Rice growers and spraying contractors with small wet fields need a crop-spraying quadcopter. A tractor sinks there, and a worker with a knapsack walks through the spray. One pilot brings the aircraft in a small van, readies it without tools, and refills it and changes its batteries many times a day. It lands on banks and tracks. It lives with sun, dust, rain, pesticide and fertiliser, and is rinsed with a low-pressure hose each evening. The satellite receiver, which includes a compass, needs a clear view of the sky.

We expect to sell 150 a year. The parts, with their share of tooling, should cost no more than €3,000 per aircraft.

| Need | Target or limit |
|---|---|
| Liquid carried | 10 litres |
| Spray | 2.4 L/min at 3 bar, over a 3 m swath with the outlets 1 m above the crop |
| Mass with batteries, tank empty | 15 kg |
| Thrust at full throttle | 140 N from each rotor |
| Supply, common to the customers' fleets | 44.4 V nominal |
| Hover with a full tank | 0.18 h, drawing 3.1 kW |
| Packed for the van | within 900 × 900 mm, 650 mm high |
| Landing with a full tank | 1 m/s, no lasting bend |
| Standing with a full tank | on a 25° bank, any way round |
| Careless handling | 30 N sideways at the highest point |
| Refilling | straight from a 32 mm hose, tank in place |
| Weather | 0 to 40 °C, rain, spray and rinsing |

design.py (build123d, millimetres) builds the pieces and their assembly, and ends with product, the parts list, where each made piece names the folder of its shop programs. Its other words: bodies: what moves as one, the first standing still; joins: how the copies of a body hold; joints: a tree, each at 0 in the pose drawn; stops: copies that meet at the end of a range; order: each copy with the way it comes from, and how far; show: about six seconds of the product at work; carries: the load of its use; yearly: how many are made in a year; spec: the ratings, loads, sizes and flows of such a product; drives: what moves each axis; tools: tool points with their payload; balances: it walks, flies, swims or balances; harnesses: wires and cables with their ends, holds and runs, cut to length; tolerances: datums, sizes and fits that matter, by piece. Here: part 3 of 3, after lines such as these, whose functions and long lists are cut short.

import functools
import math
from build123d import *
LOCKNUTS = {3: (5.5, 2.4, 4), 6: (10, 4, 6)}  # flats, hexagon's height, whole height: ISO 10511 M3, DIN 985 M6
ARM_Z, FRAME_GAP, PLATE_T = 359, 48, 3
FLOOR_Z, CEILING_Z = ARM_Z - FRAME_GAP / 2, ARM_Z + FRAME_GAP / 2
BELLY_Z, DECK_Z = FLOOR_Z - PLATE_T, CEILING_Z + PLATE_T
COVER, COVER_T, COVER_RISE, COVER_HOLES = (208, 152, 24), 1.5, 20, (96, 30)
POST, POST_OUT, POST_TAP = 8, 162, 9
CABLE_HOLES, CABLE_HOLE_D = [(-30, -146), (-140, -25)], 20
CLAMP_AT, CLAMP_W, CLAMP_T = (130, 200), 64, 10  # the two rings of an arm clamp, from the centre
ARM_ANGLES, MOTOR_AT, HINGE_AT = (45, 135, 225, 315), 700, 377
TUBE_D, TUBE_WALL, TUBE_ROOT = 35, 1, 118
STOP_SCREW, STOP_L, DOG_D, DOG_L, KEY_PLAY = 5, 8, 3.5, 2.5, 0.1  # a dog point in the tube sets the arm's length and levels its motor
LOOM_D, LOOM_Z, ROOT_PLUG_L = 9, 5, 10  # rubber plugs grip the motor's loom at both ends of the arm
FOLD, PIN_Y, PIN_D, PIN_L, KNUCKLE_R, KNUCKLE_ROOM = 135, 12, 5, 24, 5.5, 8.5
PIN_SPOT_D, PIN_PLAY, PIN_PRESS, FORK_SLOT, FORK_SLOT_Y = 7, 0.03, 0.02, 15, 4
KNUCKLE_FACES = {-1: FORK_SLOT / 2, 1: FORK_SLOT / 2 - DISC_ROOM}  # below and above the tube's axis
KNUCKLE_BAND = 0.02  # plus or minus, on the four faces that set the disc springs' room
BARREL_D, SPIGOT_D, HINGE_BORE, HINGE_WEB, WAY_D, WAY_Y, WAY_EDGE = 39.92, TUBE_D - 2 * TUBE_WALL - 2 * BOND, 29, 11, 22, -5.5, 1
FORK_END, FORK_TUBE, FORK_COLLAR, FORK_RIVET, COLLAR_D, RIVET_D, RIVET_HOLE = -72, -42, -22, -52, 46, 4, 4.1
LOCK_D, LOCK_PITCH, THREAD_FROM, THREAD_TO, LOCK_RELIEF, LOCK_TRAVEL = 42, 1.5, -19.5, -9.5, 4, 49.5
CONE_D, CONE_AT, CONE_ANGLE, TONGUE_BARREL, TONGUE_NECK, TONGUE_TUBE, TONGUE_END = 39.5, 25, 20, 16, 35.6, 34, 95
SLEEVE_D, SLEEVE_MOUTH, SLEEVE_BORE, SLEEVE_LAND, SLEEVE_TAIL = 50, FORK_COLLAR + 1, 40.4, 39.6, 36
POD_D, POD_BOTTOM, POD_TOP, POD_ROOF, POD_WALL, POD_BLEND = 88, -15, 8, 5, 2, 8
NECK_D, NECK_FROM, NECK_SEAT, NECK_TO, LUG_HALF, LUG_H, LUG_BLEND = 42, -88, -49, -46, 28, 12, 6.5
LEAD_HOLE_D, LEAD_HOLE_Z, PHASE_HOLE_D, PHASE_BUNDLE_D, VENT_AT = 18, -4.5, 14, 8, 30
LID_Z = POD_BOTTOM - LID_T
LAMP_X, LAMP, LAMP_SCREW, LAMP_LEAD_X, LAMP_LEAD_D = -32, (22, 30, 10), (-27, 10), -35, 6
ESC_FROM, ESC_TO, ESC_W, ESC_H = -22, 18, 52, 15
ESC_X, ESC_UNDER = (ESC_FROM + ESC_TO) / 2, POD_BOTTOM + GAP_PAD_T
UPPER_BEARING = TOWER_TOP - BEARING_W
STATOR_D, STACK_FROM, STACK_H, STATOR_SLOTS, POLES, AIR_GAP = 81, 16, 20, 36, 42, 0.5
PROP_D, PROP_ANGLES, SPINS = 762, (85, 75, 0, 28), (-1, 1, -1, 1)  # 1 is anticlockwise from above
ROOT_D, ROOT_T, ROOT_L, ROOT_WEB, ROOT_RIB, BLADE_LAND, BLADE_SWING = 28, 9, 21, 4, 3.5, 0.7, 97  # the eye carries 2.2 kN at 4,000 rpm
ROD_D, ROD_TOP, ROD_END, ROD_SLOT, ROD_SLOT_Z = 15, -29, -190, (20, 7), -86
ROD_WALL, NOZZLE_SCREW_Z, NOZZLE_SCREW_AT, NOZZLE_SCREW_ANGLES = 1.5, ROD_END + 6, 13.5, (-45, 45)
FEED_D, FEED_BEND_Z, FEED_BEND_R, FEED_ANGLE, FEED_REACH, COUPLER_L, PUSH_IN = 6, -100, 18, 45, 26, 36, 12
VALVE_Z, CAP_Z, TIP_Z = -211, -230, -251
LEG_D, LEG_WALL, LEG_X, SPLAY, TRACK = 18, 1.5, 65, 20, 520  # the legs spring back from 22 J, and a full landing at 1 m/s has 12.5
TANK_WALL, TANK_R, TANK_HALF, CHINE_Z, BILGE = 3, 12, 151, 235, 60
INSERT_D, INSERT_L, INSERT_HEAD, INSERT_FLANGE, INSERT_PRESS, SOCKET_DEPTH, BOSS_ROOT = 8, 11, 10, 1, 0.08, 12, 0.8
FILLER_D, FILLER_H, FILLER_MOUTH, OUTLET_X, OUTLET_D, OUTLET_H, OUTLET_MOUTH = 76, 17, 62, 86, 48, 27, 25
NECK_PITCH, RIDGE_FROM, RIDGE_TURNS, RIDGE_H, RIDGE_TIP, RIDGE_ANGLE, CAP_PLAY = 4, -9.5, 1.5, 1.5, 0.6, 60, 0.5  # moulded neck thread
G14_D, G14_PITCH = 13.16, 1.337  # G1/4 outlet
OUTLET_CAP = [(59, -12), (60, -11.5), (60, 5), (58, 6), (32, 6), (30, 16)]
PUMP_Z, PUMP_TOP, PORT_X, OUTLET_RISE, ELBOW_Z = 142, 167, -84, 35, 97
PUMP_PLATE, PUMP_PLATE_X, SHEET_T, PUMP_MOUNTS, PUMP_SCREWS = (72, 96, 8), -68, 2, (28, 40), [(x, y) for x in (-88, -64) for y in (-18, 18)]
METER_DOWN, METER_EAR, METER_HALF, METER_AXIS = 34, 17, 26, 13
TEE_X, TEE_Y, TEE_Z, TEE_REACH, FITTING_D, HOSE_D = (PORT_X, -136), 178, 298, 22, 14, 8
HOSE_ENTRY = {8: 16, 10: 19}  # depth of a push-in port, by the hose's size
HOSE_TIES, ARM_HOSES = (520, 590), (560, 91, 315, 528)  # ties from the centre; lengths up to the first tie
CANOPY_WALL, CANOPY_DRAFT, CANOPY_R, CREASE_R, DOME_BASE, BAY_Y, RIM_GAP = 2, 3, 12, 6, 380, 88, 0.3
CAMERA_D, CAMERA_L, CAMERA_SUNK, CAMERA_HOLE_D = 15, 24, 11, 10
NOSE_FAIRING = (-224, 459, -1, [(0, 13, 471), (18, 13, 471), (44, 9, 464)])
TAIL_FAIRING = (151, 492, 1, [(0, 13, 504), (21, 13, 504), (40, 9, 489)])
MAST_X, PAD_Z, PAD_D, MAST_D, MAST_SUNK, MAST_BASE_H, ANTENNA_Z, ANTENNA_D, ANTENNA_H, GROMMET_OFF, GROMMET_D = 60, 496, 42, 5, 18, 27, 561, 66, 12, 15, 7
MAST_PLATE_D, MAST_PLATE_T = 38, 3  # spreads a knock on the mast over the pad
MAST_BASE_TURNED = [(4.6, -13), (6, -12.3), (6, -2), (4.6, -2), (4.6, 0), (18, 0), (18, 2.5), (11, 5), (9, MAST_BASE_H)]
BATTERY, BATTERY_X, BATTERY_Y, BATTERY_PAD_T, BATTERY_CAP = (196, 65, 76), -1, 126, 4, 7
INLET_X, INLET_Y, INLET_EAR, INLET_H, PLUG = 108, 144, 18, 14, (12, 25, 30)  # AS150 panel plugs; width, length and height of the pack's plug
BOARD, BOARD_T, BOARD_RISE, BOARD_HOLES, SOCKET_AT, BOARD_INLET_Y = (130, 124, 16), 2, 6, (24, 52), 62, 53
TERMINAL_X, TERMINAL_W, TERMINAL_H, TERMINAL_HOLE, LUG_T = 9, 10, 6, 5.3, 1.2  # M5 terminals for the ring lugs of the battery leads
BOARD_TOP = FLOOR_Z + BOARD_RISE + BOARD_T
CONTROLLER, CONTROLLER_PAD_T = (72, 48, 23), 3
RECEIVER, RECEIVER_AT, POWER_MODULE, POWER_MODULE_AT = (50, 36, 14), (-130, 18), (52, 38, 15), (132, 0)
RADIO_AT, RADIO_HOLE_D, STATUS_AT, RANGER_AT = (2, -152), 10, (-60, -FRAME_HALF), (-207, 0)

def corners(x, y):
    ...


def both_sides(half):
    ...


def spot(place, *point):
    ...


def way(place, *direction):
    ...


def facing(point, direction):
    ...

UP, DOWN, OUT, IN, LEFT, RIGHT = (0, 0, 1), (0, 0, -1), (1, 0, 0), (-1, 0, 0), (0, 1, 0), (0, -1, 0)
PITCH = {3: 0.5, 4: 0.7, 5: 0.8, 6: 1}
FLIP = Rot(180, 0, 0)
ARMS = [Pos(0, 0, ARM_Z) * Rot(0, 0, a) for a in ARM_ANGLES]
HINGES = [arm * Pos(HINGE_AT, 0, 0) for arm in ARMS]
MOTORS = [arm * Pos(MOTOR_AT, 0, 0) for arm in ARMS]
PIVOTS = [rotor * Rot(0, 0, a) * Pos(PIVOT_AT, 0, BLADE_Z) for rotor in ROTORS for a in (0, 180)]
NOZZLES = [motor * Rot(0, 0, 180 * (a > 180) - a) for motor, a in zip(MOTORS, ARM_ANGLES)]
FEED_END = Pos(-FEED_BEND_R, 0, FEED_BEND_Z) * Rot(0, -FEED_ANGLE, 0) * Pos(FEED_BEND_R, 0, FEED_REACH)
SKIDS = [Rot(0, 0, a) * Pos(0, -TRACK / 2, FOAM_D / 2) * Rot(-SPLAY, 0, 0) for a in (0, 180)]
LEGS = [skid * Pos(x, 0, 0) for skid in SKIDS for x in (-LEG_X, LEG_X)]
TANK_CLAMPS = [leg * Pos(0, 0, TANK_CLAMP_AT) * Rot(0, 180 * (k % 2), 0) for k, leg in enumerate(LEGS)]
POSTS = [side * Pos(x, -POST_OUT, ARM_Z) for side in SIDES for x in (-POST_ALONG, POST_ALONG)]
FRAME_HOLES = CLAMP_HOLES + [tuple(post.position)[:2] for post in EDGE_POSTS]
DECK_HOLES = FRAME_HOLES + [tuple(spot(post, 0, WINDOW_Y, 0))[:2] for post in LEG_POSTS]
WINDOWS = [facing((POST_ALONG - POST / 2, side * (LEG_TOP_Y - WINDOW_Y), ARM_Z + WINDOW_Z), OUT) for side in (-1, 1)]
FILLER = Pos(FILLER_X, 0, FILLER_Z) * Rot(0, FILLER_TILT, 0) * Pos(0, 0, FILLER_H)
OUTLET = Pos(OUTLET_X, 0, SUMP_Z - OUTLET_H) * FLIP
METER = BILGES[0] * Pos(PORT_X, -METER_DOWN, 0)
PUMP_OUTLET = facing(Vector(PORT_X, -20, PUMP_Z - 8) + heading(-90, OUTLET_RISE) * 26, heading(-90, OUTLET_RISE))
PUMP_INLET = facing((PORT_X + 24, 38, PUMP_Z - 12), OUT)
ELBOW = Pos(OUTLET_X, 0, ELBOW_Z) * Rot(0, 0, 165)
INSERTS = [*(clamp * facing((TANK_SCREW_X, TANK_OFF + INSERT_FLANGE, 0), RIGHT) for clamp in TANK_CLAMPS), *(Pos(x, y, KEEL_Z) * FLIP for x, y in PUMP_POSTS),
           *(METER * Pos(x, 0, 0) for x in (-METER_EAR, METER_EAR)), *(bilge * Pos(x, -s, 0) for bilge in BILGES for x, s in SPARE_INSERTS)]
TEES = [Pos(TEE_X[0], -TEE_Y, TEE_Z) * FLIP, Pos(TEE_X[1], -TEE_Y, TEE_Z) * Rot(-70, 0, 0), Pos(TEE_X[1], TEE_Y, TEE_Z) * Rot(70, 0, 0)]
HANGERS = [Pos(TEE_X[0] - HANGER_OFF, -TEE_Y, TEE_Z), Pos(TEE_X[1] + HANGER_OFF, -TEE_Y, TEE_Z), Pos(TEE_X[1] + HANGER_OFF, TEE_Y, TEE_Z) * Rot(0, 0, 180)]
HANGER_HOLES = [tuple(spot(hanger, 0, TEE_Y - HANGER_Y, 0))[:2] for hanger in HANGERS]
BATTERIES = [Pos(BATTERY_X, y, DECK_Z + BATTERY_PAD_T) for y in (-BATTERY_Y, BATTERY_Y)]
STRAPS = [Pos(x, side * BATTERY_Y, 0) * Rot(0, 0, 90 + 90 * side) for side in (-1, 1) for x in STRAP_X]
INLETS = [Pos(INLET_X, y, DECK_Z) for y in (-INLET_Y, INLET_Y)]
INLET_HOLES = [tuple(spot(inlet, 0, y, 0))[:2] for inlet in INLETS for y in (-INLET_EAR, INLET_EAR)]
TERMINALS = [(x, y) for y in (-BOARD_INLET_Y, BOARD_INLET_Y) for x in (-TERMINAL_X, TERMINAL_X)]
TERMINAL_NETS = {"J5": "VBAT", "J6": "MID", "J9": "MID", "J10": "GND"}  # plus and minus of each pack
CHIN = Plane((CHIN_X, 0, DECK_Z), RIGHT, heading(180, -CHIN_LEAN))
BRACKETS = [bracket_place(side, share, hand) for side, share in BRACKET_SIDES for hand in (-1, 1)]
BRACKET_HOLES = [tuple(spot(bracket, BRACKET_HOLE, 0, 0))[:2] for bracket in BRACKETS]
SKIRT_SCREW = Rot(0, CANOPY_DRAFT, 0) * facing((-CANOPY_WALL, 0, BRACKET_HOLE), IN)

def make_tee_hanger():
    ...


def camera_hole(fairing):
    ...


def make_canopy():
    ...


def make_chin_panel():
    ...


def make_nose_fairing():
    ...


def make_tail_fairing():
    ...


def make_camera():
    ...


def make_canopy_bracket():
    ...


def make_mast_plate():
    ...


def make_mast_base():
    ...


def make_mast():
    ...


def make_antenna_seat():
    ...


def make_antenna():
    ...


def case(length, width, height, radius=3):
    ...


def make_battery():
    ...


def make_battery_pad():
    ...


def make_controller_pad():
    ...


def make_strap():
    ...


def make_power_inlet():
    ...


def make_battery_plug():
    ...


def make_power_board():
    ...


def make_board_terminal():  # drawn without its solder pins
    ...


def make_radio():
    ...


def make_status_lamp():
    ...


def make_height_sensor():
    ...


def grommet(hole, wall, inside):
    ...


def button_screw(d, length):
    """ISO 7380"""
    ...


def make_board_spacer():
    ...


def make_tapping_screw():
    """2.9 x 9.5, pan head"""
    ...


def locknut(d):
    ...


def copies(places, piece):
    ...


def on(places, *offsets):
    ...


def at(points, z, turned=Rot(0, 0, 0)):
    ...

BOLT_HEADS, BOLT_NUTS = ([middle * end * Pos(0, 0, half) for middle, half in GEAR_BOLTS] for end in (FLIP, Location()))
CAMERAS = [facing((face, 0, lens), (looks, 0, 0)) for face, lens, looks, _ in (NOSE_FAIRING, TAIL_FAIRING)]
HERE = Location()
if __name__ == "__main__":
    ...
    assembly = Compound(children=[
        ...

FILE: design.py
        *copies(HANGERS, make_tee_hanger()),  # Tee hanger
        *copies(at(HANGER_HOLES, FLOOR_Z), make_tapping_screw()),  # Hanger screw

        Pos(0, 0, BOARD_TOP - BOARD_T) * make_power_board(),  # Power board-1
        *copies(at(TERMINALS, BOARD_TOP), make_board_terminal()),  # Board terminal
        *copies(at(TERMINALS, BOARD_TOP + TERMINAL_H + LUG_T), button_screw(5, 8)),  # Terminal screw
        *copies(at(corners(*BOARD_HOLES), FLOOR_Z), make_board_spacer()),  # Board spacer
        *copies(at(corners(*BOARD_HOLES), BOARD_TOP), button_screw(3, 5)),  # Board screw
        *copies(at(corners(*BOARD_HOLES), BELLY_Z, FLIP), locknut(3)),  # Board nut
        Pos(0, 0, BOARD_TOP) * make_controller_pad(),  # Controller pad-1
        Pos(0, 0, BOARD_TOP + CONTROLLER_PAD_T) * case(*CONTROLLER, 2),  # Flight controller-1
        Pos(*RECEIVER_AT, FLOOR_Z) * case(*RECEIVER),  # Receiver-1
        Pos(*POWER_MODULE_AT, FLOOR_Z) * case(*POWER_MODULE),  # Power module-1
        Pos(*RADIO_AT, BELLY_Z) * make_radio(),  # Telemetry radio-1
        Pos(*STATUS_AT, BELLY_Z) * make_status_lamp(),  # Status lamp-1
        Pos(*RANGER_AT, BELLY_Z) * make_height_sensor(),  # Height sensor-1
        *copies(INLETS, make_power_inlet()),  # Power inlet
        *copies(at(INLET_HOLES, DECK_Z + 3), button_screw(3, 12)),  # Inlet screw
        *copies(at(INLET_HOLES, CEILING_Z, FLIP), locknut(3)),  # Inlet nut
        *copies(on(BATTERIES, Pos(0, 0, -BATTERY_PAD_T)), make_battery_pad()),  # Battery pad
        *copies(BATTERIES, make_battery()),  # Battery
        *copies(STRAPS, make_strap()),  # Battery strap
        *copies(INLETS, make_battery_plug()),  # Battery plug

        HERE * make_canopy(),  # Canopy-1
        CHIN.location * make_chin_panel(),  # Chin panel-1
        *copies(BRACKETS, make_canopy_bracket()),  # Canopy bracket
        *copies(at(BRACKET_HOLES, CEILING_Z, FLIP), button_screw(3, 6)),  # Bracket screw
        *copies(on(BRACKETS, SKIRT_SCREW), button_screw(3, 5)),  # Canopy screw
        HERE * make_nose_fairing(),  # Nose fairing-1
        HERE * make_tail_fairing(),  # Tail fairing-1
        *copies(CAMERAS, make_camera()),  # Camera
        Pos(MAST_X, 0, PAD_Z) * make_mast_base(),  # Mast base-1
        Pos(MAST_X, 0, PAD_Z - CANOPY_WALL) * FLIP * make_mast_plate(),  # Mast plate-1
        Pos(MAST_X, 0, PAD_Z - CANOPY_WALL - MAST_PLATE_T) * FLIP * locknut(6),  # Mast nut-1
        Pos(MAST_X, 0, 0) * make_mast(),  # Mast-1
        Pos(MAST_X, 0, ANTENNA_Z) * make_antenna_seat(),  # Antenna seat-1
        Pos(MAST_X, 0, ANTENNA_Z) * make_antenna(),  # Antenna-1
        Pos(MAST_X + GROMMET_OFF, 0, PAD_Z - CANOPY_WALL) * grommet(GROMMET_D, CANOPY_WALL, 5),  # Mast grommet-1
    ])


# ---------------------------------------------------------------- the product

ALU, HARD_ALU, SHEET_ALU = "aluminium 6061-T6", "aluminium 7075-T6", "aluminium 5052-H32"
LAMINATE = "phenolic laminate"
TUBING = HARD_ALU
BLADE_STOCK = "PA6-GF30"
SPONGE = "foam"  # closed-cell FKM sponge
BLACK, CARBON, GREEN, PLASTIC = "#141518 paint", "#1d1f22 plastic", "#7fe021 plastic", "black plastic"
ANODISED = "#17181b anodised"

MADE = {
    "Lower plate": (LAMINATE, CARBON), "Upper plate": (LAMINATE, CARBON), "Access cover": (LAMINATE, CARBON), "Side panel": (LAMINATE, CARBON),
    "Edge post": (ALU, ANODISED), "Arm clamp": (ALU, ANODISED), "Inner tube": (TUBING, ANODISED), "Outer tube": (TUBING, ANODISED),
    "Hinge fork": (ALU, ANODISED), "Hinge tongue": (ALU, ANODISED), "Lock sleeve": (ALU, ANODISED),
    "Motor pod": (ALU, ANODISED), "Pod cover": (ALU, ANODISED), "Motor base": (ALU, ANODISED), "Motor bell": (HARD_ALU, ANODISED), "Motor shaft": ("stainless steel 303", "stainless steel"),
    "Prop hub": (HARD_ALU, ANODISED), "Hub plate": (HARD_ALU, ANODISED), "Blade CW": (BLADE_STOCK, CARBON), "Blade CCW": (BLADE_STOCK, CARBON),
    "Rod socket": (ALU, ANODISED), "Drop rod": (TUBING, ANODISED),
    "Leg socket": (ALU, ANODISED), "Leg": (TUBING, ANODISED), "Skid": (TUBING, ANODISED), "Skid tee": ("PA6-GF30", PLASTIC), "Skid sleeve": ("foam", "#26282b rubber"),
    "Tank": ("HDPE", "#f1f3ee plastic"), "Tank clamp": (ALU, ANODISED), "Filler cap": ("acetal (POM)", PLASTIC), "Outlet cap": ("acetal (POM)", PLASTIC),
    "Filler gasket": (SPONGE, "black rubber"), "Outlet gasket": (SPONGE, "black rubber"), "Pump plate": (SHEET_ALU, ANODISED), "Tee hanger": ("PA12", PLASTIC),
    "Power board": ("FR4", PLASTIC), "Controller pad": ("foam", "black rubber"), "Battery pad": ("rubber EPDM", "black rubber"),
    "Canopy": ("ASA", GREEN), "Chin panel": ("ASA", GREEN), "Canopy bracket": ("stainless steel 304", "stainless steel"), "Nose fairing": ("PA12", "#7fe021 paint"), "Tail fairing": ("PA12", "#7fe021 paint"),
    "Mast base": (ALU, ANODISED), "Mast": (HARD_ALU, ANODISED), "Antenna seat": (ALU, ANODISED), "Mast plate": (SHEET_ALU, ANODISED),
    "Leg post": (ALU, ANODISED), "Blade bush": ("stainless steel 303", "stainless steel"), "Bearing spacer": ("stainless steel 303", "stainless steel"), "Pod cushion": ("foam", "black rubber"),
}
STANDARD = {  # screws in tapped metal are set with medium threadlocker
    "ISO7380 M3x5": ["Clocking screw", "Canopy screw", "Board screw"], "ISO7380 M3x6": ["Bracket screw"], "ISO7380 M3x8": ["Panel screw", "Spacer screw", "Cover screw", "Nozzle screw"],
    "ISO7380 M3x10": ["Lower screw", "Upper screw", "Pod screw", "Socket screw", "Lamp screw"], "ISO7380 M3x12": ["Inlet screw"], "ISO7380 M3x30": ["Leg bolt"],
    "ISO7380 M4x8": ["Motor screw"], "ISO7380 M4x10": ["Pump screw", "Meter screw"], "ISO7380 M4x16": ["Mount screw"], "ISO7380 M5x8": ["Terminal screw"], "ISO7380 M6x25": ["Pivot bolt"],
    "ISO4762 M3x10": ["Neck screw"], "ISO4762 M3x12": ["Rod screw"], "ISO4762 M3x16": ["Post screw"], "ISO4762 M3x20": ["Pinch screw"], "ISO4762 M4x30": ["Hub screw"],
    "ISO4762 M4x35": ["Tank screw"], "ISO10511 M3": ["Leg nut", "Board nut", "Inlet nut"],
    "TAPPING 2.9x9.5": ["Hanger screw"],
}


def unit(name, material, finish, grams, **more):
    return {"bought": name, "material": material, "finish": finish, "grams": grams, **more}


def thread(d, start, end, pitch=None, male=False):
    return {"male": male, "d": d, "pitch": pitch or PITCH[d], "from": start, "to": end}


MOTOR_KIT = "frameless brushless outrunner motor 8120, 100 rpm/V, 36N42P, 44.4 V, 35 A continuous, 60 A peak"
PUMP_UNIT = "brushless diaphragm pump with motor and driver, 44.4 V 60 W, 5 L/min, sealed 60 V socket"
NOZZLE_UNIT = "spray nozzle with anti-drip valve, quarter-turn cap and 110-015 flat fan tip"
ELBOW_SEAT = spot(OUTLET, 0, 0, OUTLET_CAP[-1][1]).Z - ELBOW_Z
LAMP_THREADS = [thread(3, (x, y, LID_Z), (x, y, LID_Z - 7)) for x, y in both_sides([LAMP_SCREW])]
PIECES = {
    **{name: {"folder": name.lower().replace(" ", "_"), "material": material, "finish": finish} for name, (material, finish) in MADE.items()},
    **{name: {"bought": size, "material": "stainless steel 304", "finish": "stainless steel"} for size, group in STANDARD.items() for name in group},
    **dict.fromkeys(("Bearing outer ring", "Bearing inner ring"), {"bought": "BEARING 6901", "material": "stainless steel 440C", "finish": "stainless steel"}),  # hardened, sealed on both sides
    **dict.fromkeys(("Mast nut", "Pivot nut"), unit("nylon-insert lock nut DIN 985 M6", "stainless steel 304", "stainless steel", 2.4, threads=[thread(6, (0, 0, 0), (0, 0, LOCKNUTS[6][2]))])),
    "Stator": unit(MOTOR_KIT, "electrical steel M270-35A", "copper", 280),
    "Magnet ring": unit(MOTOR_KIT, "steel", BLACK, 135),
    "Speed controller": unit("potted sensorless speed controller 12S 80 A, opto-isolated pulse input, with leads", "aluminium", BLACK, 70),  # no motor current returns by the signal pair
    "Circlip": unit("circlip DIN 471 12x1, stainless", "stainless spring steel 301", "stainless steel", 0.6, flexible=True),
    "Blade washer": unit("PTFE washer 10.2x24x0.5", "PTFE", "white plastic", 0.4),
    "Blade spring": unit("wave spring washer 10.5x18x0.25, 1.7 mm free, 80 N at 1 mm", "stainless spring steel 301", "stainless steel", 0.3),
    "Green lamp": unit("sealed LED navigation lamp, green, 5 V 1 W", "PC", "#35e06a plastic", 8, threads=LAMP_THREADS),
    "Red lamp": unit("sealed LED navigation lamp, red, 5 V 1 W", "PC", "#f2402a plastic", 8, threads=LAMP_THREADS),
    "Nozzle body": unit(NOZZLE_UNIT, "PA6", PLASTIC, 26, threads=[thread(3, (0, NOZZLE_SCREW_AT, NOZZLE_SCREW_Z), (0, ROD_D / 2, NOZZLE_SCREW_Z))]),
    "Nozzle cap": unit(NOZZLE_UNIT, "acetal (POM)", "#1fd6a3 plastic", 6),
    "Nozzle tip": unit(NOZZLE_UNIT, "acetal (POM)", "#149a5c plastic", 1), "Nozzle gasket": unit(NOZZLE_UNIT, "rubber FKM", "black rubber", 0.6),
    "Feed hose": unit("PU hose 6x4, natural", "TPU", "#dfe5e6 plastic", 3, tube=FEED_D),
    "Hose coupler": unit("push-in reducing coupler 8 to 6 mm", "acetal (POM)", PLASTIC, 6),
    "Hose tee": unit("push-in tee 8 mm", "acetal (POM)", PLASTIC, 10),
    "Outlet elbow": unit("push-in swivel elbow G1/4 to 10 mm, with sealing ring", "acetal (POM)", PLASTIC, 22, threads=[thread(G14_D, (0, 0, ELBOW_SEAT), (0, 0, ELBOW_SEAT + 9), G14_PITCH, True)]),
    "Strainer": unit("flanged thimble strainer 24 mm, 80 mesh", "stainless steel 316", "stainless steel", 6),
    "Pump": unit(PUMP_UNIT, "PP", PLASTIC, 300, threads=[thread(4, (x, y, PUMP_TOP - PUMP_Z), (x, y, PUMP_TOP - PUMP_Z - 9.5)) for x, y in PUMP_SCREWS]),
    "Pump rotor": unit(PUMP_UNIT, "stainless steel 420", "stainless steel", 88),
    "Flow meter": unit("Hall flow meter 0.3 to 6 L/min, 5 V, 8 mm push-in, sealed socket", "acetal (POM)", "#b9cfdc plastic", 30),
    "Tank insert": unit("headed knurled heat-set insert M4, 8.4x12", "brass C360", "brass", 4.3,
                        threads=[thread(4, (0, 0, INSERT_FLANGE), (0, 0, -INSERT_L))]),
    "Pump spacer": unit("nylon spacer 4.5x10x7", "PA6", PLASTIC, 0.5),
    "Board spacer": unit("hexagon spacer M3x6, male-female", "stainless steel 303", "stainless steel", 1.4,
                         threads=[thread(3, (0, 0, BOARD_RISE), (0, 0, BOARD_RISE - 4)), thread(3, (0, 0, 0), (0, 0, -8), male=True)]),
    **dict.fromkeys(("Fork rivet", "Tongue rivet"), unit("blind rivet ISO 15983 4x8", "stainless steel 304", "blackened steel", 1, set=True)),
    "Lock ring": {"bought": "ORING 36x2", "material": "rubber NBR", "finish": "black rubber"},
    "Hinge pin": unit("hardened dowel pin ISO 8734 5x24, stainless C1", "stainless steel 420", "stainless steel", 3.7),

    "Hinge spring": unit("disc spring DIN 2093 A 10x5.2x0.5, stainless", "stainless spring steel 301", "stainless steel", 0.2, flexible=True),
    "Stop screw": unit("dog-point set screw ISO 4028 M5x8", "stainless steel 304", "stainless steel", 0.8, threads=[thread(STOP_SCREW, (0, 0, STOP_L - DOG_L), (0, 0, 0), male=True)]),
    "Root plug": unit("slit cable grommet plug for 35x1 tube, bore 9", "rubber EPDM", "black rubber", 9),
    "Lead bush": unit("slit flanged cable bush 9x18x9", "rubber EPDM", "black rubber", 2.6),
    "Phase grommet": unit("grommet 8x14x3", "silicone", "black rubber", 1),
    "Gap pad": unit("self-adhesive thermal pad 40x52x1, 3 W/mK", "silicone", "grey rubber", 5),
    "Wave spring": unit("bearing preload wave spring washer 20x23.6, 65 N at 1.5 mm", "stainless spring steel 301", "stainless steel", 0.4),
    "Post grommet": unit("grommet 13x18x8", "rubber EPDM", "black rubber", 2.2),
    "Vent valve": unit("press-in duckbill vent valve for a 6 mm hole", "rubber FKM", "black rubber", 0.8),
    "Cover spacer": unit("hexagon spacer M3x20, tapped through", ALU, ANODISED, 1, threads=[thread(3, (0, 0, 0), (0, 0, COVER_RISE))]),
    "Skid plug": unit("soft tube plug for 20x1 tube", "TPE", "black rubber", 2),
    "Frame grommet": unit("grommet 14x20x3", "rubber EPDM", "black rubber", 1.2),
    "Mast grommet": unit("grommet 5x7x2", "rubber EPDM", "black rubber", 0.3),
    "Flight controller": unit("sealed agricultural flight controller with inertial sensors, and barometer behind a membrane vent, 5 V 3 W", "aluminium", "dark grey paint", 87),
    "Power module": unit("potted power module, 12S in, 5 V 3 A out", "aluminium", BLACK, 41),
    "Receiver": unit("sealed 2.4 GHz control receiver with video link, 5 V 2 W", "ABS", PLASTIC, 22),
    "Telemetry radio": unit("sealed telemetry radio with stub aerial, 5 V 0.5 W", "ABS", "#8e1c1c plastic", 12),
    "Status lamp": unit("sealed status module with one-wire colour LED and arming button, 5 V 0.5 W", "PC", "white plastic", 10),
    "Height sensor": unit("sealed laser range finder 12 m, 5 V 0.6 W", "PC", PLASTIC, 12),
    "Antenna": unit("sealed satellite receiver with compass, 66 mm, 5 V 0.5 W", "ASA", PLASTIC, 45),
    "Camera": unit("sealed bullet camera 15 mm, 5 V 0.6 W", "aluminium", BLACK, 8),
    "Battery": unit("lithium polymer battery pack 6S 22.2 V 16 Ah 15C", "PVC", "#24262d plastic", 1950),
    "Battery strap": unit("hook-and-loop strap 16x400 with buckle", "fabric", "#303234 fabric", 8),
    "Power inlet": unit("AS150 two-pole panel plug with 10 mm2 leads and ring lugs", "PA6", "#f0a01e plastic", 24),
    "Board terminal": unit("solder-in screw terminal M5, 10x10, 85 A", "brass C360", "tin", 4, threads=[thread(5, (0, 0, TERMINAL_H), (0, 0, 0))]),
    "Battery plug": unit("AS150 two-pole anti-spark plug", "PA6", "#f08a1e plastic", 20),
}
PIECES["Hinge fork"]["threads"] = [thread(LOCK_D, (THREAD_FROM, 0, 0), (THREAD_TO, 0, 0), LOCK_PITCH, True)]
PIECES["Lock sleeve"]["threads"] = [thread(LOCK_D, (SLEEVE_MOUTH, 0, 0), (THREAD_TO, 0, 0), LOCK_PITCH)]
PIECES["Mast base"]["threads"] = [thread(6, (0, 0, MAST_BASE_TURNED[0][1]), (0, 0, MAST_BASE_TURNED[2][1]), male=True)]

FOUR = (1, 2, 3, 4)
LAMPS = {1: "Red lamp-1", 2: "Green lamp-1", 3: "Green lamp-2", 4: "Red lamp-2"}
LOCK_TURN = 360 * LOCK_TRAVEL / LOCK_PITCH
THRUST = 140  # newtons from each rotor at full throttle
STOW = (0, 18, 0, 6)  # folded blades trail along each arm, this far outboard of it, clear of the canopy's nose and tail


def names(piece, count, k=1):
    """The copies of the k-th set of so many."""
    return [f"{piece}-{(k - 1) * count + i + 1}" for i in range(count)]


def each(k, *pieces):
    """The copies of arm k: a name for one, (name, count) for more."""
    return [copy for piece in pieces for copy in (names(piece, 1, k) if isinstance(piece, str) else names(*piece, k))]


def blades(k):
    return names("Blade CCW" if SPINS[k - 1] > 0 else "Blade CW", 2, (k + 1) // 2)


def stowed(k):
    """Sleeve withdrawn and both blades laid back, ready to fold arm k."""
    across = (ARM_ANGLES[k - 1] + 90 + STOW[k - 1] - PROP_ANGLES[k - 1] + 180) % 360 - 180
    return {f"lock {k}": LOCK_TURN, f"rotor {k}": across, f"blade {k}a": 90, f"blade {k}b": -90}


def put(what, direction=None, travel=40, **more):
    step = {"put": [what] if isinstance(what, str) else what, **more}
    return step if direction is None else {**step, "from": direction, "travel": travel}


def group(name, *steps):
    return {"group": name, "steps": list(steps)}


def one_by_one(piece, places, direction=UP, travel=40):
    return [put(f"{piece}-{i + 1}", way(place, *direction), travel) for i, place in enumerate(places)]


BODIES = {"frame": ["Lower plate-1"], "pump rotor": ["Pump rotor-1"], "filler cap": ["Filler cap-1", "Filler gasket-1", "Vent valve-1"]}
JOINTS = [{"name": "pump", "type": "hinge", "on": "frame", "moves": "pump rotor", "at": (-60, 0, PUMP_Z), "axis": OUT},
          {"name": "filler", "type": "screw", "on": "frame", "moves": "filler cap", "at": FILLER.position, "axis": way(FILLER, *UP), "pitch": NECK_PITCH, "range": [0, 1440], "comes_out": True}]
DRIVES = [{"joint": "pump", "by": ["Pump-1", "Pump rotor-1"], "rated": 0.12, "peak": 0.25, "speed": 21000}]
STOPS, JOINS, ORDER = [], [], []

for k, hinge, motor in zip(FOUR, HINGES, MOTORS):
    outward = way(hinge, *OUT)
    BODIES[f"arm {k}"] = [LAMPS[k], *each(k, "Hinge tongue", ("Tongue rivet", 2), "Lock ring", "Outer tube", "Motor pod", "Lead bush", "Phase grommet", "Pod cushion", "Gap pad", "Wave spring",
                                         ("Neck screw", 4), "Clocking screw", "Speed controller", "Pod cover", ("Pod screw", 4),
                                         ("Lamp screw", 2), "Motor base", ("Motor screw", 4), "Stator", ("Bearing outer ring", 2), "Rod socket", ("Rod screw", 3), "Drop rod", "Nozzle body",
                                         "Nozzle screw", "Nozzle gasket", "Nozzle tip", "Nozzle cap", "Feed hose", "Hose coupler")]
    BODIES[f"sleeve {k}"] = each(k, "Lock sleeve")
    BODIES[f"rotor {k}"] = each(k, "Motor bell", "Magnet ring", "Motor shaft", "Circlip", ("Bearing inner ring", 2), "Prop hub", "Hub plate", ("Hub screw", 4), ("Blade washer", 4),
                                ("Blade bush", 2), ("Blade spring", 2), ("Pivot bolt", 2), ("Pivot nut", 2), "Bearing spacer")
    JOINTS += [{"name": f"fold {k}", "type": "hinge", "on": "frame", "moves": f"arm {k}", "at": spot(hinge, 0, PIN_Y, 0), "axis": UP, "range": [0, FOLD], "after": stowed(k),
                "holds_by": [f"Hinge spring-{2 * k - 1}", f"Hinge tongue-{k}"]},  # for flight the sleeve locks it straight
               {"name": f"lock {k}", "type": "screw", "on": f"arm {k}", "moves": f"sleeve {k}", "at": hinge.position, "axis": outward, "pitch": LOCK_PITCH, "range": [0, LOCK_TURN],
                "comes_out": True},  # it leaves its thread after eight turns and slides on to the rivet heads
               {"name": f"rotor {k}", "type": "hinge", "on": f"arm {k}", "moves": f"rotor {k}", "at": spot(motor, 0, 0, UPPER_BEARING), "axis": UP}]
    DRIVES.append({"joint": f"rotor {k}", "by": each(k, "Stator", "Magnet ring"), "rated": 3.3, "peak": 5.5, "speed": 24000})  # 0.095 N m/A at 35 A and 60 A
    STOPS += [{"joint": f"fold {k}", "at": angle, "between": each(k, "Hinge tongue", "Hinge fork")} for angle in (0, FOLD)]
    washers = names("Blade washer", 4, k)
    for side, blade, pivot, washer in zip("ab", blades(k), PIVOTS[2 * k - 2:], washers[1::2]):
        BODIES[f"blade {k}{side}"] = [blade]
        JOINTS.append({"name": f"blade {k}{side}", "type": "hinge", "on": f"rotor {k}", "moves": f"blade {k}{side}", "at": pivot.position, "axis": UP, "range": [-BLADE_SWING, BLADE_SWING],
                       "holds_by": [washer, blade]})  # pressed by the wave spring; in flight the spin holds the blade out
    JOINS += [[*each(k, a, b), how] for a, b, how in (
        ("Inner tube", "Hinge fork", "glue"), ("Outer tube", "Hinge tongue", "glue"), ("Hinge pin", "Hinge fork", "press"), ("Motor pod", "Outer tube", "clamp"),
        ("Pod cushion", "Motor pod", "glue"), ("Speed controller", "Pod cushion", "glue"), ("Root plug", "Inner tube", "press"),
        ("Stator", "Motor base", "glue"), ("Magnet ring", "Motor bell", "glue"), ("Motor shaft", "Motor bell", "press"),
        ("Arm clamp", "Inner tube", "clamp"), ("Lead bush", "Motor pod", "press"), ("Drop rod", "Rod socket", "glue"), ("Feed hose", "Nozzle body", "press"),
        ("Hose coupler", "Feed hose", "press"))]  # nozzle and coupler hold the hose by toothed collets and seal it by their own O-rings
    JOINS += [[rivet, f"Hinge {half.lower()}-{k}", "stake"] for half in ("Fork", "Tongue") for rivet in names(f"{half} rivet", 2, k)]
    JOINS += [[bearing, f"Motor base-{k}", "glue"] for bearing in names("Bearing outer ring", 2, k)] + [[*each(k, "Gap pad", "Speed controller"), "glue"]]
    JOINS += [[bearing, f"Motor shaft-{k}", "press"] for bearing in names("Bearing inner ring", 2, k)]
    lower, upper = (list(pair) for pair in zip(names("Bearing outer ring", 2, k), names("Bearing inner ring", 2, k)))
    ORDER += [
        group(f"bell {k}", put(f"Motor bell-{k}"), put(f"Motor shaft-{k}", UP), put(f"Magnet ring-{k}", DOWN)),
        group(f"pod {k}", put(f"Motor pod-{k}"), put(f"Phase grommet-{k}", UP), put(f"Lead bush-{k}", -outward, 60), put(f"Pod cushion-{k}", DOWN)),
        group(f"motor {k}", put(f"Motor base-{k}"), put(lower, DOWN), put(each(k, "Bearing spacer", "Wave spring"), UP), put(upper, UP), put(f"Stator-{k}", UP),
              put(f"@bell {k}", UP), put(f"Circlip-{k}", DOWN, 10),  # the bell is pressed home against a tube under the lower inner ring
              put(f"@pod {k}", DOWN), put(names("Motor screw", 4, k), DOWN), put(f"Speed controller-{k}", DOWN), put(f"Gap pad-{k}", DOWN)),
        group(f"rod {k}", put(each(k, "Nozzle body", "Nozzle gasket", "Nozzle tip", "Nozzle cap")), put(f"Feed hose-{k}", UP, 20), put(f"Drop rod-{k}", along=f"Feed hose-{k}"),
              put(f"Nozzle screw-{k}", way(NOZZLES[k - 1], *LEFT))),
        group(f"drop {k}", put(f"Pod cover-{k}"), put(LAMPS[k], DOWN), put(names("Lamp screw", 2, k), UP), put(f"Rod socket-{k}", DOWN), put(names("Rod screw", 3, k), DOWN, 60),
              put(f"@rod {k}", DOWN, 50), put(f"Hose coupler-{k}", way(motor * FEED_END, *UP), 16)),
        group(f"knuckle {k}", put(f"Hinge tongue-{k}"), *[put(disc, UP, 20) for disc in names("Hinge spring", 2, k)]),
        group(f"arm {k}", put(f"Hinge fork-{k}"), put(f"@knuckle {k}", outward), put(f"Hinge pin-{k}", UP), put(f"Inner tube-{k}", -outward),
              put(f"Fork rivet-{2 * k - 1}", UP), put(f"Fork rivet-{2 * k}", DOWN), put(f"Lock ring-{k}", in_place="opened"),  # the ring is stretched over the cone
              put(f"Lock sleeve-{k}", outward, 120), put(f"Outer tube-{k}", outward, 70),
              put(f"Tongue rivet-{2 * k - 1}", UP), put(f"Tongue rivet-{2 * k}", DOWN), put(f"@motor {k}", outward, 50), put(f"Clocking screw-{k}", UP), put(names("Neck screw", 4, k), UP),
              put(f"@drop {k}", DOWN), put(names("Pod screw", 4, k), DOWN), put(f"Root plug-{k}", -outward)),
        group(f"propeller {k}", put(f"Prop hub-{k}"), put(washers[::2], UP), put(blades(k), UP), put(washers[1::2], UP), put(names("Blade bush", 2, k), UP),
              put(names("Blade spring", 2, k), UP), put(f"Hub plate-{k}", UP), put(names("Pivot nut", 2, k), DOWN), put(names("Pivot bolt", 2, k), UP))]
    JOINS += [[*each(k, a, b), how] for a, b, how in (("Leg", "Skid tee", "glue"), ("Tank clamp", "Leg", "clamp"))]
    JOINS += [[f"{piece}-{k}", f"Skid-{(k + 1) // 2}", how] for piece, how in (("Skid tee", "glue"), ("Skid sleeve", "glue"), ("Skid plug", "press"))]
    JOINS += [[f"Battery strap-{k}", held, "tie"] for held in (f"Battery-{(k + 1) // 2}", "Upper plate-1")]

JOINS += [[insert, "Tank-1", "press"] for insert in names("Tank insert", len(INSERTS))]
JOINS += [[*each(k, "Hose tee", "Tee hanger"), "snap"] for k in (1, 2, 3)]
JOINS += [[*each(k, "Battery plug", "Power inlet"), "press"] for k in (1, 2)]  # held by its sprung contacts and pulled by hand
JOINS += [[pad, "Upper plate-1", "glue"] for pad in names("Battery pad", 2)]
JOINS += [[terminal, "Power board-1", "solder"] for terminal in names("Board terminal", 4)]
JOINS += [["Strainer-1", "Outlet cap-1", "press"], ["Vent valve-1", "Filler cap-1", "press"], ["Camera-2", "Tail fairing-1", "glue"]]
JOINS += [[*each(1, a, b), "glue"] for a, b in (  # electronics and antenna are on double-sided foam tape
    ("Controller pad", "Power board"), ("Flight controller", "Controller pad"), ("Receiver", "Lower plate"), ("Power module", "Lower plate"), ("Telemetry radio", "Lower plate"),
    ("Status lamp", "Lower plate"), ("Height sensor", "Lower plate"), ("Chin panel", "Canopy"), ("Nose fairing", "Canopy"), ("Tail fairing", "Canopy"), ("Camera", "Nose fairing"),
    ("Mast", "Mast base"), ("Antenna seat", "Mast"), ("Antenna", "Antenna seat"))]

for k, skid in zip((1, 2), SKIDS):
    ends = ((2 * k - 1, way(skid, *IN)), (2 * k, way(skid, *OUT)))
    ORDER.append(group(f"skid {k}", put(f"Skid-{k}"), *[put(f"{piece}-{i}", end, travel) for piece, travel in (("Skid tee", 210), ("Skid sleeve", 135), ("Skid plug", 20)) for i, end in ends],
                       put(names("Leg", 2, k), way(skid, *UP)), put(names("Tank clamp", 2, k), way(skid, *UP), 60)))

ORDER += [
    group("pump", put(["Pump-1", "Pump rotor-1"]), put("Pump plate-1", UP), put(names("Pump screw", 4), UP)),
    group("outlet", put("Outlet cap-1"), put("Strainer-1", UP), put("Outlet gasket-1", UP), put("Outlet elbow-1", DOWN)),
    group("filler", put("Filler cap-1"), put("Vent valve-1", way(FILLER, *UP)), put("Filler gasket-1", way(FILLER, *DOWN))),
    group("tank", put("Tank-1"), *one_by_one("Tank insert", INSERTS), put("@outlet", DOWN, lead=NECK_PITCH, at=OUTLET.position),
          put("@filler", way(FILLER, *UP), 20, lead=NECK_PITCH, at=FILLER.position), put(names("Pump spacer", 4), DOWN), put("@pump", DOWN),
          put(names("Mount screw", 4), DOWN, 20), put("Flow meter-1", way(METER, *UP)), put(names("Meter screw", 2), way(METER, *UP))),
    group("deck", put("Upper plate-1"), put(names("Canopy bracket", 4) + names("Cover spacer", 4) + names("Power inlet", 2) + names("Battery pad", 2), UP),
          put(names("Bracket screw", 4) + names("Spacer screw", 4), DOWN), put(names("Inlet screw", 4), UP), put(names("Inlet nut", 4), DOWN),
          put(names("Battery strap", 4), in_place="threaded")),  # the straps stay in the deck, and open at their buckles to change a pack
    group("board", put("Power board-1"), put(names("Board terminal", 4), UP)),
    group("tees", put(names("Hose tee", 2))),
    group("canopy", put("Canopy-1"), put("Chin panel-1", CHIN.z_dir), put(["Nose fairing-1", "Tail fairing-1", "Mast base-1", "Mast grommet-1"], UP), *one_by_one("Camera", CAMERAS),
          put("Mast plate-1", DOWN, 120), put("Mast nut-1", DOWN, 120), put("Mast-1", UP), put("Antenna seat-1", UP), put("Antenna-1", UP)),
    put("Lower plate-1"), put(names("Frame grommet", 2), UP), put(names("Arm clamp", 4) + names("Edge post", 4), UP), put(names("Lower screw", len(FRAME_HOLES)), DOWN),
    put(names("Leg socket", 4), DOWN), put(names("Socket screw", 8), UP, 60),
    put(names("Leg post", 4), UP, 60), put(names("Post screw", 8), UP, 70), put(names("Post grommet", 2), IN, 20),
    put(names("Board spacer", 4), UP, 60), put(names("Board nut", 4), DOWN), put("@board", UP, 60), put(names("Board screw", 4), UP, 60),
    put("Controller pad-1", UP, 60), put(["Flight controller-1", "Receiver-1", "Power module-1"], UP, 60),
    *[put(f"@skid {k}", way(skid, *DOWN), 50) for k, skid in zip((1, 2), SKIDS)], *one_by_one("Leg bolt", BOLT_HEADS), *one_by_one("Leg nut", BOLT_NUTS, travel=15),
    put(names("Tee hanger", 3), DOWN), put(names("Hanger screw", 3), UP, 60),
    put(["Telemetry radio-1", "Height sensor-1"], DOWN), put("Status lamp-1", RIGHT),
    put("@tank", DOWN, 360), *one_by_one("Tank screw", TANK_CLAMPS, RIGHT), put("@tees", (0, -1, -1), 30), put("Hose tee-3", (0, 1, -1), 30),
    *[put(f"@arm {k}", way(arm, *OUT), 110) for k, arm in zip(FOUR, ARMS)], put(names("Stop screw", 4), UP), put(names("Pinch screw", 8), UP),
    put(["Side panel-2", "Side panel-4"], UP, 60), put("@deck", UP), put(names("Upper screw", len(DECK_HOLES)), UP),
    put("Side panel-1", RIGHT, 12), put("Side panel-3", LEFT, 12), *one_by_one("Panel screw", POSTS, RIGHT, 12),
    put(names("Terminal screw", 4), UP, 60), put("Access cover-1", UP), put(names("Cover screw", 4), UP), put(names("Battery", 2), IN, 280),
    put("@canopy", UP, 100), *one_by_one("Canopy screw", on(BRACKETS, SKIRT_SCREW)), put(names("Battery plug", 2), UP, 110),
    *[step for k in FOUR for step in (put(f"@propeller {k}", UP), put(names("Hub screw", 4, k), UP))]]

# Supply and signals
#   VBAT   44.4 V; 70 A hovering full, 35 A empty, 220 A for seconds, which warms plugs and leads by 2 to 3 K a second:
#          two 6S packs with AS150 plugs (90 A without end), put in series on the power board's M5 terminals, with no fuse in common
#   motors 17 A each, 54 A for seconds: 60 A fuses F3 to F6, XT60 J1 to J4, 12 AWG silicone (38 A without end) through the arms
#          to 80 A speed controllers, which also feed the lamps; pulses from the flight controller, all of whose plugs latch
#   VPUMP  44.4 V, 1.4 A: fuse F1, XT30 J7, to the pump's own driver; pulses from the flight controller
#   VAUX   44.4 V, 0.3 A: fuse F2, XT30 J8, to the power module
#   +5V    1.6 A: power module to the flight controller, and on to receiver, cameras, antenna, radio, status lamp, height sensor and flow meter
#   Deep discharge: the flight controller reads VSENSE, warns at 3.6 V a cell and lands at 3.5; nothing cuts the packs off in flight
#   There is no stop button: the pilot disarms by radio, every drive stops when its pulses cease, and the battery plugs isolate.
#   Arming: on the ground no drive gets pulses until 30 s after the status lamp's button has been held down (SAFE); each disarming restores the block
#   Wet: the power board is coated, its terminals are sealed with neutral-cure silicone once tight, and the frame's plugs are packed with dielectric grease
HARNESSES = []


def end(copy, by, point, out, **more):
    return {"on": copy, "by": by, "at": point, "out": out, **more}


def port(by, side, y, row):
    """A socket in the flight controller's front (-1) or rear (1) face, in the lower (0) or upper (1) row."""
    return end("Flight controller-1", by, (side * CONTROLLER[0] / 2, y, BOARD_TOP + CONTROLLER_PAD_T + 6 + 11 * row), (side, 0, 0), row=LEFT, keyed="labelled with its port")


def socket(ref, **more):
    return {"board": "Power board-1", "ref": ref, **more}


def harness(name, after, ends, runs, holds=None, **conductors):
    HARNESSES.append({"name": name, "after": after, "ends": ends, "holds": holds or {}, "runs": runs, **conductors})


def sensor_lead(name, after, near, far, run, signals, amps, holds=None):
    cores = zip(("+5V", *signals, "GND"), ("red", *("white", "yellow", "green", "blue")[:len(signals)], "black"))
    wires = [[net, f"a.{pin}", f"b.{pin}", f"AWG26 silicone {colour}", 0.01 if net in signals else amps] for pin, (net, colour) in enumerate(cores, 1)]
    harness(name, after, {"a": near, "b": far}, [{"via": ["a", *run, "b"], "cover": "braid"} if holds else ["a", *run, "b"]], holds, wires=wires)


def hose(name, d, near, far, run, holds=None, after="Upper screw-1"):
    """The run goes from mouth to mouth; the hose is cut longer by what enters its two fittings."""
    ends = {key: end(copy, "fitting", mouth.position, way(mouth, *UP)) for key, (copy, mouth) in zip("ab", (near, far))}
    cut = sum(length for length in run if isinstance(length, int)) + 2 * HOSE_ENTRY[d]
    harness(name, after, ends, [["a", *run, "b"]], holds, cables=[{"kind": f"PU hose {d}x{d - 3} black, cut to {cut}", "d": d, "from": "a", "to": "b"}])


def canopy_lead(name, after, source, loop, target, run, signals, amps, x, hand, holds=None):
    """A lead from the canopy, which parts at a latching plug pair on the deck."""
    plug, side = f"JST SM {len(signals) + 2}", math.copysign(1, x)
    pair = [end("Upper plate-1", plug, (x + 26 * side, 46 * hand, DECK_Z + 4), (0, out * hand, 0), row=OUT, mates=f"{name} {mate}", after="@canopy", keyed="labelled")
            for out, mate in ((1, "tail.a"), (-1, "lead.b"))]
    sensor_lead(f"{name} lead", "Upper screw-1", source, {**pair[0], "fitted_in_place": True}, loop, signals, amps, holds)
    sensor_lead(f"{name} tail", after, pair[1], target, [36, "deck", *run], signals, amps,
                {"deck": {"by": "tape", "on": "Upper plate-1", "at": (x, 12 * hand, DECK_Z + 1.9), "along": OUT, "after": "Upper screw-1"}})


def taped(x, y, along, half=1.8):
    return {"by": "tape", "on": "Lower plate-1", "at": (x, y, FLOOR_Z + half), "along": along}


def tee_port(k, direction):
    return f"Hose tee-{k}", TEES[k - 1] * facing(Vector(direction) * TEE_REACH, direction)


ESC_Z, UNDER_TUBE = LEAD_HOLE_Z, -(TUBE_D + HOSE_D) / 2 - 0.3
for k, arm, motor in zip(FOUR, ARMS, MOTORS):
    outward, esc = way(arm, *OUT), f"Speed controller-{k}"
    fore, hand = (round(math.copysign(1, v)) for v in (outward.X, outward.Y))
    harness(f"Arm {k}", "Upper screw-1",  # both rubber plugs are slit, and the loom's plugs pass the hinge, so a pod comes off without unsoldering
            {"esc": end(esc, "lead", spot(motor, ESC_FROM, 0, ESC_Z), -outward), "power": socket(f"J{k}", keyed="nearest its arm", fitted_in_place=True),
             "signal": port("JST GH 3", fore, 17 * hand, 1)},
            [["esc", 23, "pod"], {"via": ["pod", 560, spot(arm, MOTOR_AT + NECK_FROM, 0, 0), spot(arm, HINGE_AT, WAY_Y, 0), spot(arm, CLAMP_AT[1], 0, 0), "root"], "cover": "braid"},
             ["root", 78, "power"], ["root", 95, "signal"]],
            {"pod": {"by": f"Lead bush-{k}", "at": spot(motor, NECK_SEAT + 4, 0, LEAD_HOLE_Z), "along": outward},
             "root": {"by": f"Root plug-{k}", "at": spot(arm, TUBE_ROOT + 3, 0, LOOM_Z), "along": outward}},
            wires=[[f"ARM{k}", "esc.1", "power.2", "AWG12 silicone red", 17], ["GND", "esc.2", "power.1", "AWG12 silicone black", 17],
                   [f"PWM{k}", "esc.3", "signal.1", "AWG26 silicone white", 0.01], ["GND", "esc.4", "signal.3", "AWG26 silicone black", 0.01]])
    # The grommet and the joints on the controller are potted with silicone after soldering
    harness(f"Phases {k}", esc, {"a": end(f"Stator-{k}", "lead", spot(motor, VENT_AT, 0, STACK_FROM - 2), DOWN),
                                 "b": end(esc, "solder", spot(motor, ESC_TO, 0, ESC_UNDER + 6), outward, row=way(arm, *LEFT), pitch=4)},
            [["a", 29, "b"]], wires=[[f"{phase}{k}", f"a.{pin}", f"b.{pin}", "AWG14 silicone black", 21] for pin, phase in enumerate("UVW", 1)])
    harness(f"Lamp {k}", esc, {"a": end(esc, "solder", spot(motor, 0, ESC_W / 2, ESC_Z), way(arm, *LEFT), row=outward, pitch=4),
                               "b": end(LAMPS[k], "lead", spot(motor, LAMP_LEAD_X, 0, POD_BOTTOM), UP)},
            [["a", 70, spot(motor, -12, 33, ESC_Z), spot(motor, -25, 26, -9), spot(motor, -33, 12, -9), "b"]],
            wires=[[f"LED{k}", "a.1", "b.1", "AWG28 red", 0.2], ["GND", "a.2", "b.2", "AWG28 black", 0.2]])
    ties = {f"tie{i}": {"tie": f"Outer tube-{k}", "at": spot(arm, r, 0, UNDER_TUBE), "along": outward} for i, r in enumerate(HOSE_TIES, 1)}
    sag = [(LEG_X, hand * (TEE_Y + 8), TEE_Z - 18)] * (fore > 0)
    if k == 2:  # this arm folds across its tee
        ties["root"], sag = {"tie": f"Inner tube-{k}", "at": spot(arm, HINGE_AT + FORK_END, 0, UNDER_TUBE), "along": outward}, ["root", 240, spot(arm, HINGE_AT + TONGUE_TUBE, -42, -26)]
    hose(f"Arm hose {k}", HOSE_D, tee_port((3, 3, 2, 1)[k - 1], (fore, 0, 0)), (f"Hose coupler-{k}", motor * FEED_END * Pos(0, 0, COUPLER_L)), [ARM_HOSES[k - 1], *sag, "tie1", 71, "tie2", 67], ties)

hose("Suction hose", 10, ("Outlet elbow-1", ELBOW * facing((28, 0, 0), OUT)), ("Pump-1", PUMP_INLET), [131])
hose("Pressure hose", HOSE_D, ("Pump-1", PUMP_OUTLET), ("Flow meter-1", METER * facing((0, -METER_HALF, METER_AXIS), RIGHT)), [81])
hose("Riser hose", HOSE_D, ("Flow meter-1", METER * facing((0, METER_HALF, METER_AXIS), LEFT)), tee_port(1, UP), [68])
hose("Link hose", HOSE_D, tee_port(1, IN), tee_port(2, OUT), [8], after="Hose tee-2")  # it joins both tees before they snap into their hangers
hose("Cross hose", HOSE_D, tee_port(2, UP), tee_port(3, UP), [322, (TEE_X[1], 0, BELLY_Z - 13)])

for k, side in ((1, -1), (2, 1)):
    poles = list(zip((1, 2), ("red", "black"), list(TERMINAL_NETS.items())[2 * k - 2:], TERMINALS[2 * k - 2:], names("Board terminal", 2, k)))
    harness(f"Battery {k} leads", f"Battery plug-{k}",
            {"a": end(f"Battery-{k}", "lead", (INLET_X - 34, side * INLET_Y, DECK_Z + BATTERY_PAD_T + BATTERY[2]), UP, row=LEFT, pitch=12),
             "b": end(f"Power inlet-{k}", "AS150", (INLET_X, side * INLET_Y, DECK_Z + INLET_H + PLUG[2]), UP, drawn=f"Battery plug-{k}", row=LEFT)},
            [["a", 122, (INLET_X - 17, side * INLET_Y, 502), "b"]], wires=[[net, f"a.{pin}", f"b.{pin}", f"AWG8 silicone {colour}", 70] for pin, colour, (_, net), *_ in poles])
    harness(f"Inlet {k} leads", "Upper screw-1",
            {"a": end(f"Power inlet-{k}", "lead", (INLET_X, side * INLET_Y, CEILING_Z), DOWN, row=LEFT, pitch=12),
             **{colour: end(terminal, "ring M5", (*place, BOARD_TOP + TERMINAL_H), (0, side, 0), row=UP) for _, colour, _, place, terminal in poles}},
            [["a", 41, "post"], ["post", 135, (0, side * 122, ARM_Z), "red"], ["post", 115, (22, side * 112, ARM_Z), "black"]],
            {"post": {"by": f"Post grommet-{k}", "at": spot(WINDOWS[k - 1], 0, 0, POST / 2), "along": IN}},
            wires=[[net, f"a.{pin}", f"{colour}.1", f"10 mm2 silicone {colour}", 70] for pin, colour, (_, net), *_ in poles])

(SIDE_X, SIDE_Y), (NOSE_X, NOSE_Y) = CABLE_HOLES
harness("Pump and meter", "Upper screw-1",
        {"pump": end("Pump-1", "M8 4", (-45, -24.5, PUMP_Z), RIGHT), "meter": end("Flow meter-1", "M5 3", spot(METER, 12, 0, 18), OUT),
         "power": socket("J7", keyed="labelled"), "signal": port("JST GH 6", -1, -17, 0)},
        [{"via": ["pump", 102, "bilge", 85, "leg"], "cover": "braid"}, ["meter", 70, "leg"], {"via": ["leg", 160, (-36, -163, 262), (SIDE_X, SIDE_Y, BELLY_Z), "frame"], "cover": "braid"},
         ["frame", 100, "power"], ["frame", 125, (-58, -56, 352), "signal"]],
        {"bilge": {"by": "tape", "on": "Tank-1", "at": spot(METER, 34, -14, 2.6), "along": way(METER, *LEFT)},
         "leg": {"tie": "Leg-1", "at": spot(LEGS[0], 8.5, 8.5, 222), "along": way(LEGS[0], *UP)}, "frame": taped(SIDE_X, -115, LEFT, 3)},
        wires=[["VPUMP", "pump.1", "power.2", "AWG20 silicone red", 1.4], ["GND", "pump.2", "power.1", "AWG20 silicone black", 1.4],
               *([net, source, f"signal.{pin}", f"AWG26 silicone {colour}", 0.02] for pin, (net, source, colour) in enumerate(
                   (("PUMP", "pump.3", "white"), ("GND", "pump.4", "black"), ("+5V", "meter.1", "red"), ("FLOW", "meter.2", "yellow"), ("GND", "meter.3", "black")), 1))])
harness("Power module feed", "Upper screw-1", {"a": end("Power module-1", "lead", (POWER_MODULE_AT[0] - POWER_MODULE[0] / 2, 10, FLOOR_Z + 8), IN), "b": socket("J8", keyed="labelled")},
        [["a", 125, (70, 8, 372), (45, 18, 386), "b"]], wires=[["VAUX", "a.1", "b.2", "AWG20 silicone red", 0.3], ["GND", "a.2", "b.1", "AWG20 silicone black", 0.3]])
harness("Power module lead", "Upper screw-1", {"a": end("Power module-1", "lead", (POWER_MODULE_AT[0] - POWER_MODULE[0] / 2, -5, FLOOR_Z + 10), IN), "b": port("JST GH 6", 1, 0, 0)},
        [["a", 72, "b"]], wires=[[net, f"a.{pin}", f"b.{pin}", f"AWG26 silicone {colour}", amps] for net, pins, colour, amps in
                                 (("+5V", (1, 2), "red", 0.8), ("VSENSE", (4,), "white", 0.01), ("GND", (5, 6), "black", 0.8)) for pin in pins])  # Pixhawk power port
sensor_lead("Receiver lead", "Receiver-1", end("Receiver-1", "JST GH 3", (RECEIVER_AT[0] + RECEIVER[0] / 2, RECEIVER_AT[1] - 8, FLOOR_Z + 10), OUT, row=LEFT), port("JST GH 3", -1, 8, 0), [68], ["SBUS"], 0.7)
sensor_lead("Radio lead", "Upper screw-1", end("Telemetry radio-1", "lead", (*RADIO_AT, BELLY_Z), UP), port("JST GH 4", 1, -17, 0),
            [80, "tape", 105, (62, -45, 350)], ["TX1", "RX1"], 0.1, {"tape": taped(35, -95, (1, 2, 0))})
sensor_lead("Status lamp lead", "Upper screw-1", end("Status lamp-1", "lead", (STATUS_AT[0] + 11, STATUS_AT[1] - 3, BELLY_Z - 11), OUT), port("JST GH 4", -1, -5, 1),
            [95, (SIDE_X - 3, SIDE_Y - 3, BELLY_Z), "tape", 120, (-66, -40, 352)], ["LED", "SAFE"], 0.1, {"tape": taped(-45, -100, LEFT)})
sensor_lead("Height sensor lead", "Upper screw-1", end("Height sensor-1", "lead", (RANGER_AT[0] + 11, 0, BELLY_Z - 9), OUT), port("JST GH 4", -1, -5, 0),
            [110, (NOSE_X, NOSE_Y, BELLY_Z), "tape", 70], ["TX2", "RX2"], 0.12, {"tape": taped(-100, -20, OUT)})
canopy_lead("Antenna", "Upper screw-1", end("Antenna-1", "lead", (MAST_X + 24, 0, ANTENNA_Z), DOWN), [47, "mast", 260, (MAST_X + GROMMET_OFF, 0, PAD_Z), (100, 20, 450), (130, 75, 420)],
            port("JST GH 4", 1, 0, 1), [78, (76, 8, DECK_Z - 4)], ["CANH", "CANL"], 0.1, 102, 1,
            {"mast": {"tie": "Mast base-1", "at": (MAST_X + 6.8, 0, PAD_Z + MAST_BASE_H - 3), "along": UP, "after": "@canopy"}})
for k, camera, fairing in zip((1, 2), CAMERAS, (NOSE_FAIRING, TAIL_FAIRING)):
    hand = fairing[2]
    canopy_lead(f"Camera {k}", "Receiver-1", end(f"Camera-{k}", "lead", spot(camera, 0, 0, -CAMERA_SUNK), way(camera, *DOWN)),
                [(200, 380)[k - 1], (*camera_hole(fairing), fairing[1] - 14), (-128, 72 * hand, 420)],
                end("Receiver-1", "JST GH 3", (RECEIVER_AT[0] + 18, RECEIVER_AT[1] - 24 + 14 * k, FLOOR_Z + RECEIVER[2]), UP, row=LEFT, keyed="labelled"),
                [95, (-76, 12 * hand, DECK_Z - 4)], [f"VIDEO{k}"], 0.12, -102, hand)
    # The receiver's two aerials leave through the belly and hang in a V ahead of the tank, in sight of the pilot
    harness(f"Aerial {k}", "Receiver-1",
            {"a": end("Receiver-1", "lead", (NOSE_X - 4 * hand, RECEIVER_AT[1] - RECEIVER[1] / 2, FLOOR_Z + 11), RIGHT), "b": {"by": "open", "at": (-200, 62 * hand, 296), "out": (0, -hand, 1)}},
            [["a", (85, 115)[k - 1], (NOSE_X - 2, NOSE_Y + 3 * hand, BELLY_Z), "belly", 64, "b"]],
            {"belly": {"by": "tape", "on": "Lower plate-1", "at": (-180, 24 * hand, BELLY_Z - 0.8), "along": (-2, hand, 0)}},
            cables=[{"kind": "coax 1.13 with sleeve dipole", "d": 1.13, "from": "a", "to": "b"}])


def running(turns):
    return {"pump": 360 * turns, **{f"rotor {k}": 360 * turns * spin for k, spin in zip(FOUR, SPINS)}}


ALL_STOWED = {joint: value for k in FOUR for joint, value in stowed(k).items()}

product = {
    "name": "Crop-spraying quadcopter, 10 litres",
    "yearly": 150,
    "pieces": PIECES, "bodies": BODIES, "joins": JOINS, "joints": JOINTS, "stops": STOPS, "drives": DRIVES, "order": ORDER, "harnesses": HARNESSES,
    "tolerances": {"Hinge fork": {"features": [{"at": (-PIN_D, PIN_Y, up * FORK_SLOT / 2), "place": KNUCKLE_BAND} for up in KNUCKLE_FACES]},
                   "Hinge tongue": {"features": [{"at": (PIN_D, PIN_Y, up * face), "place": KNUCKLE_BAND} for up, face in KNUCKLE_FACES.items()]}},
    "balances": True,  # it flies
    "tools": [{"on": "Tank-1", "at": (22, 0, 250), "payload_kg": 10}],
    "carries": [{"on": ["Tank-1"], "newtons": 100}],  # 10 litres, sprayed at 2.4 L/min and 3 bar
    "show": [{"move": ALL_STOWED, "seconds": 1}, {"move": {f"fold {k}": FOLD for k in FOUR}, "seconds": 1.2}, {"move": {f"fold {k}": 0 for k in FOUR}, "seconds": 1.2},
             {"move": dict.fromkeys(ALL_STOWED, 0), "seconds": 1}, {"move": running(8), "light": True, "seconds": 3.5, "steady": True}],
    "spec": {"grams": 15000,
             "size": [None, None, ANTENNA_Z + ANTENNA_H], "volts": 44.4, "watts": 3100, "run_hours": 0.18,
             "loads": [{"on": f"Motor base-{k}", "newtons": THRUST, "way": UP} for k in FOUR],
             "flows": [{"of": "water", "bar": 3.5, "in": spot(PUMP_INLET, *DOWN), "out": spot(nozzle, 0, 0, TIP_Z + 6), "bore": 1} for nozzle in NOZZLES]
             + [{"of": "water", "bar": 0, "in": (OUTLET_X, 0, CHINE_Z), "out": spot(ELBOW, 27, 0, 0), "bore": 1}]},  # 7 mm clear, but for the strainer's mesh
}
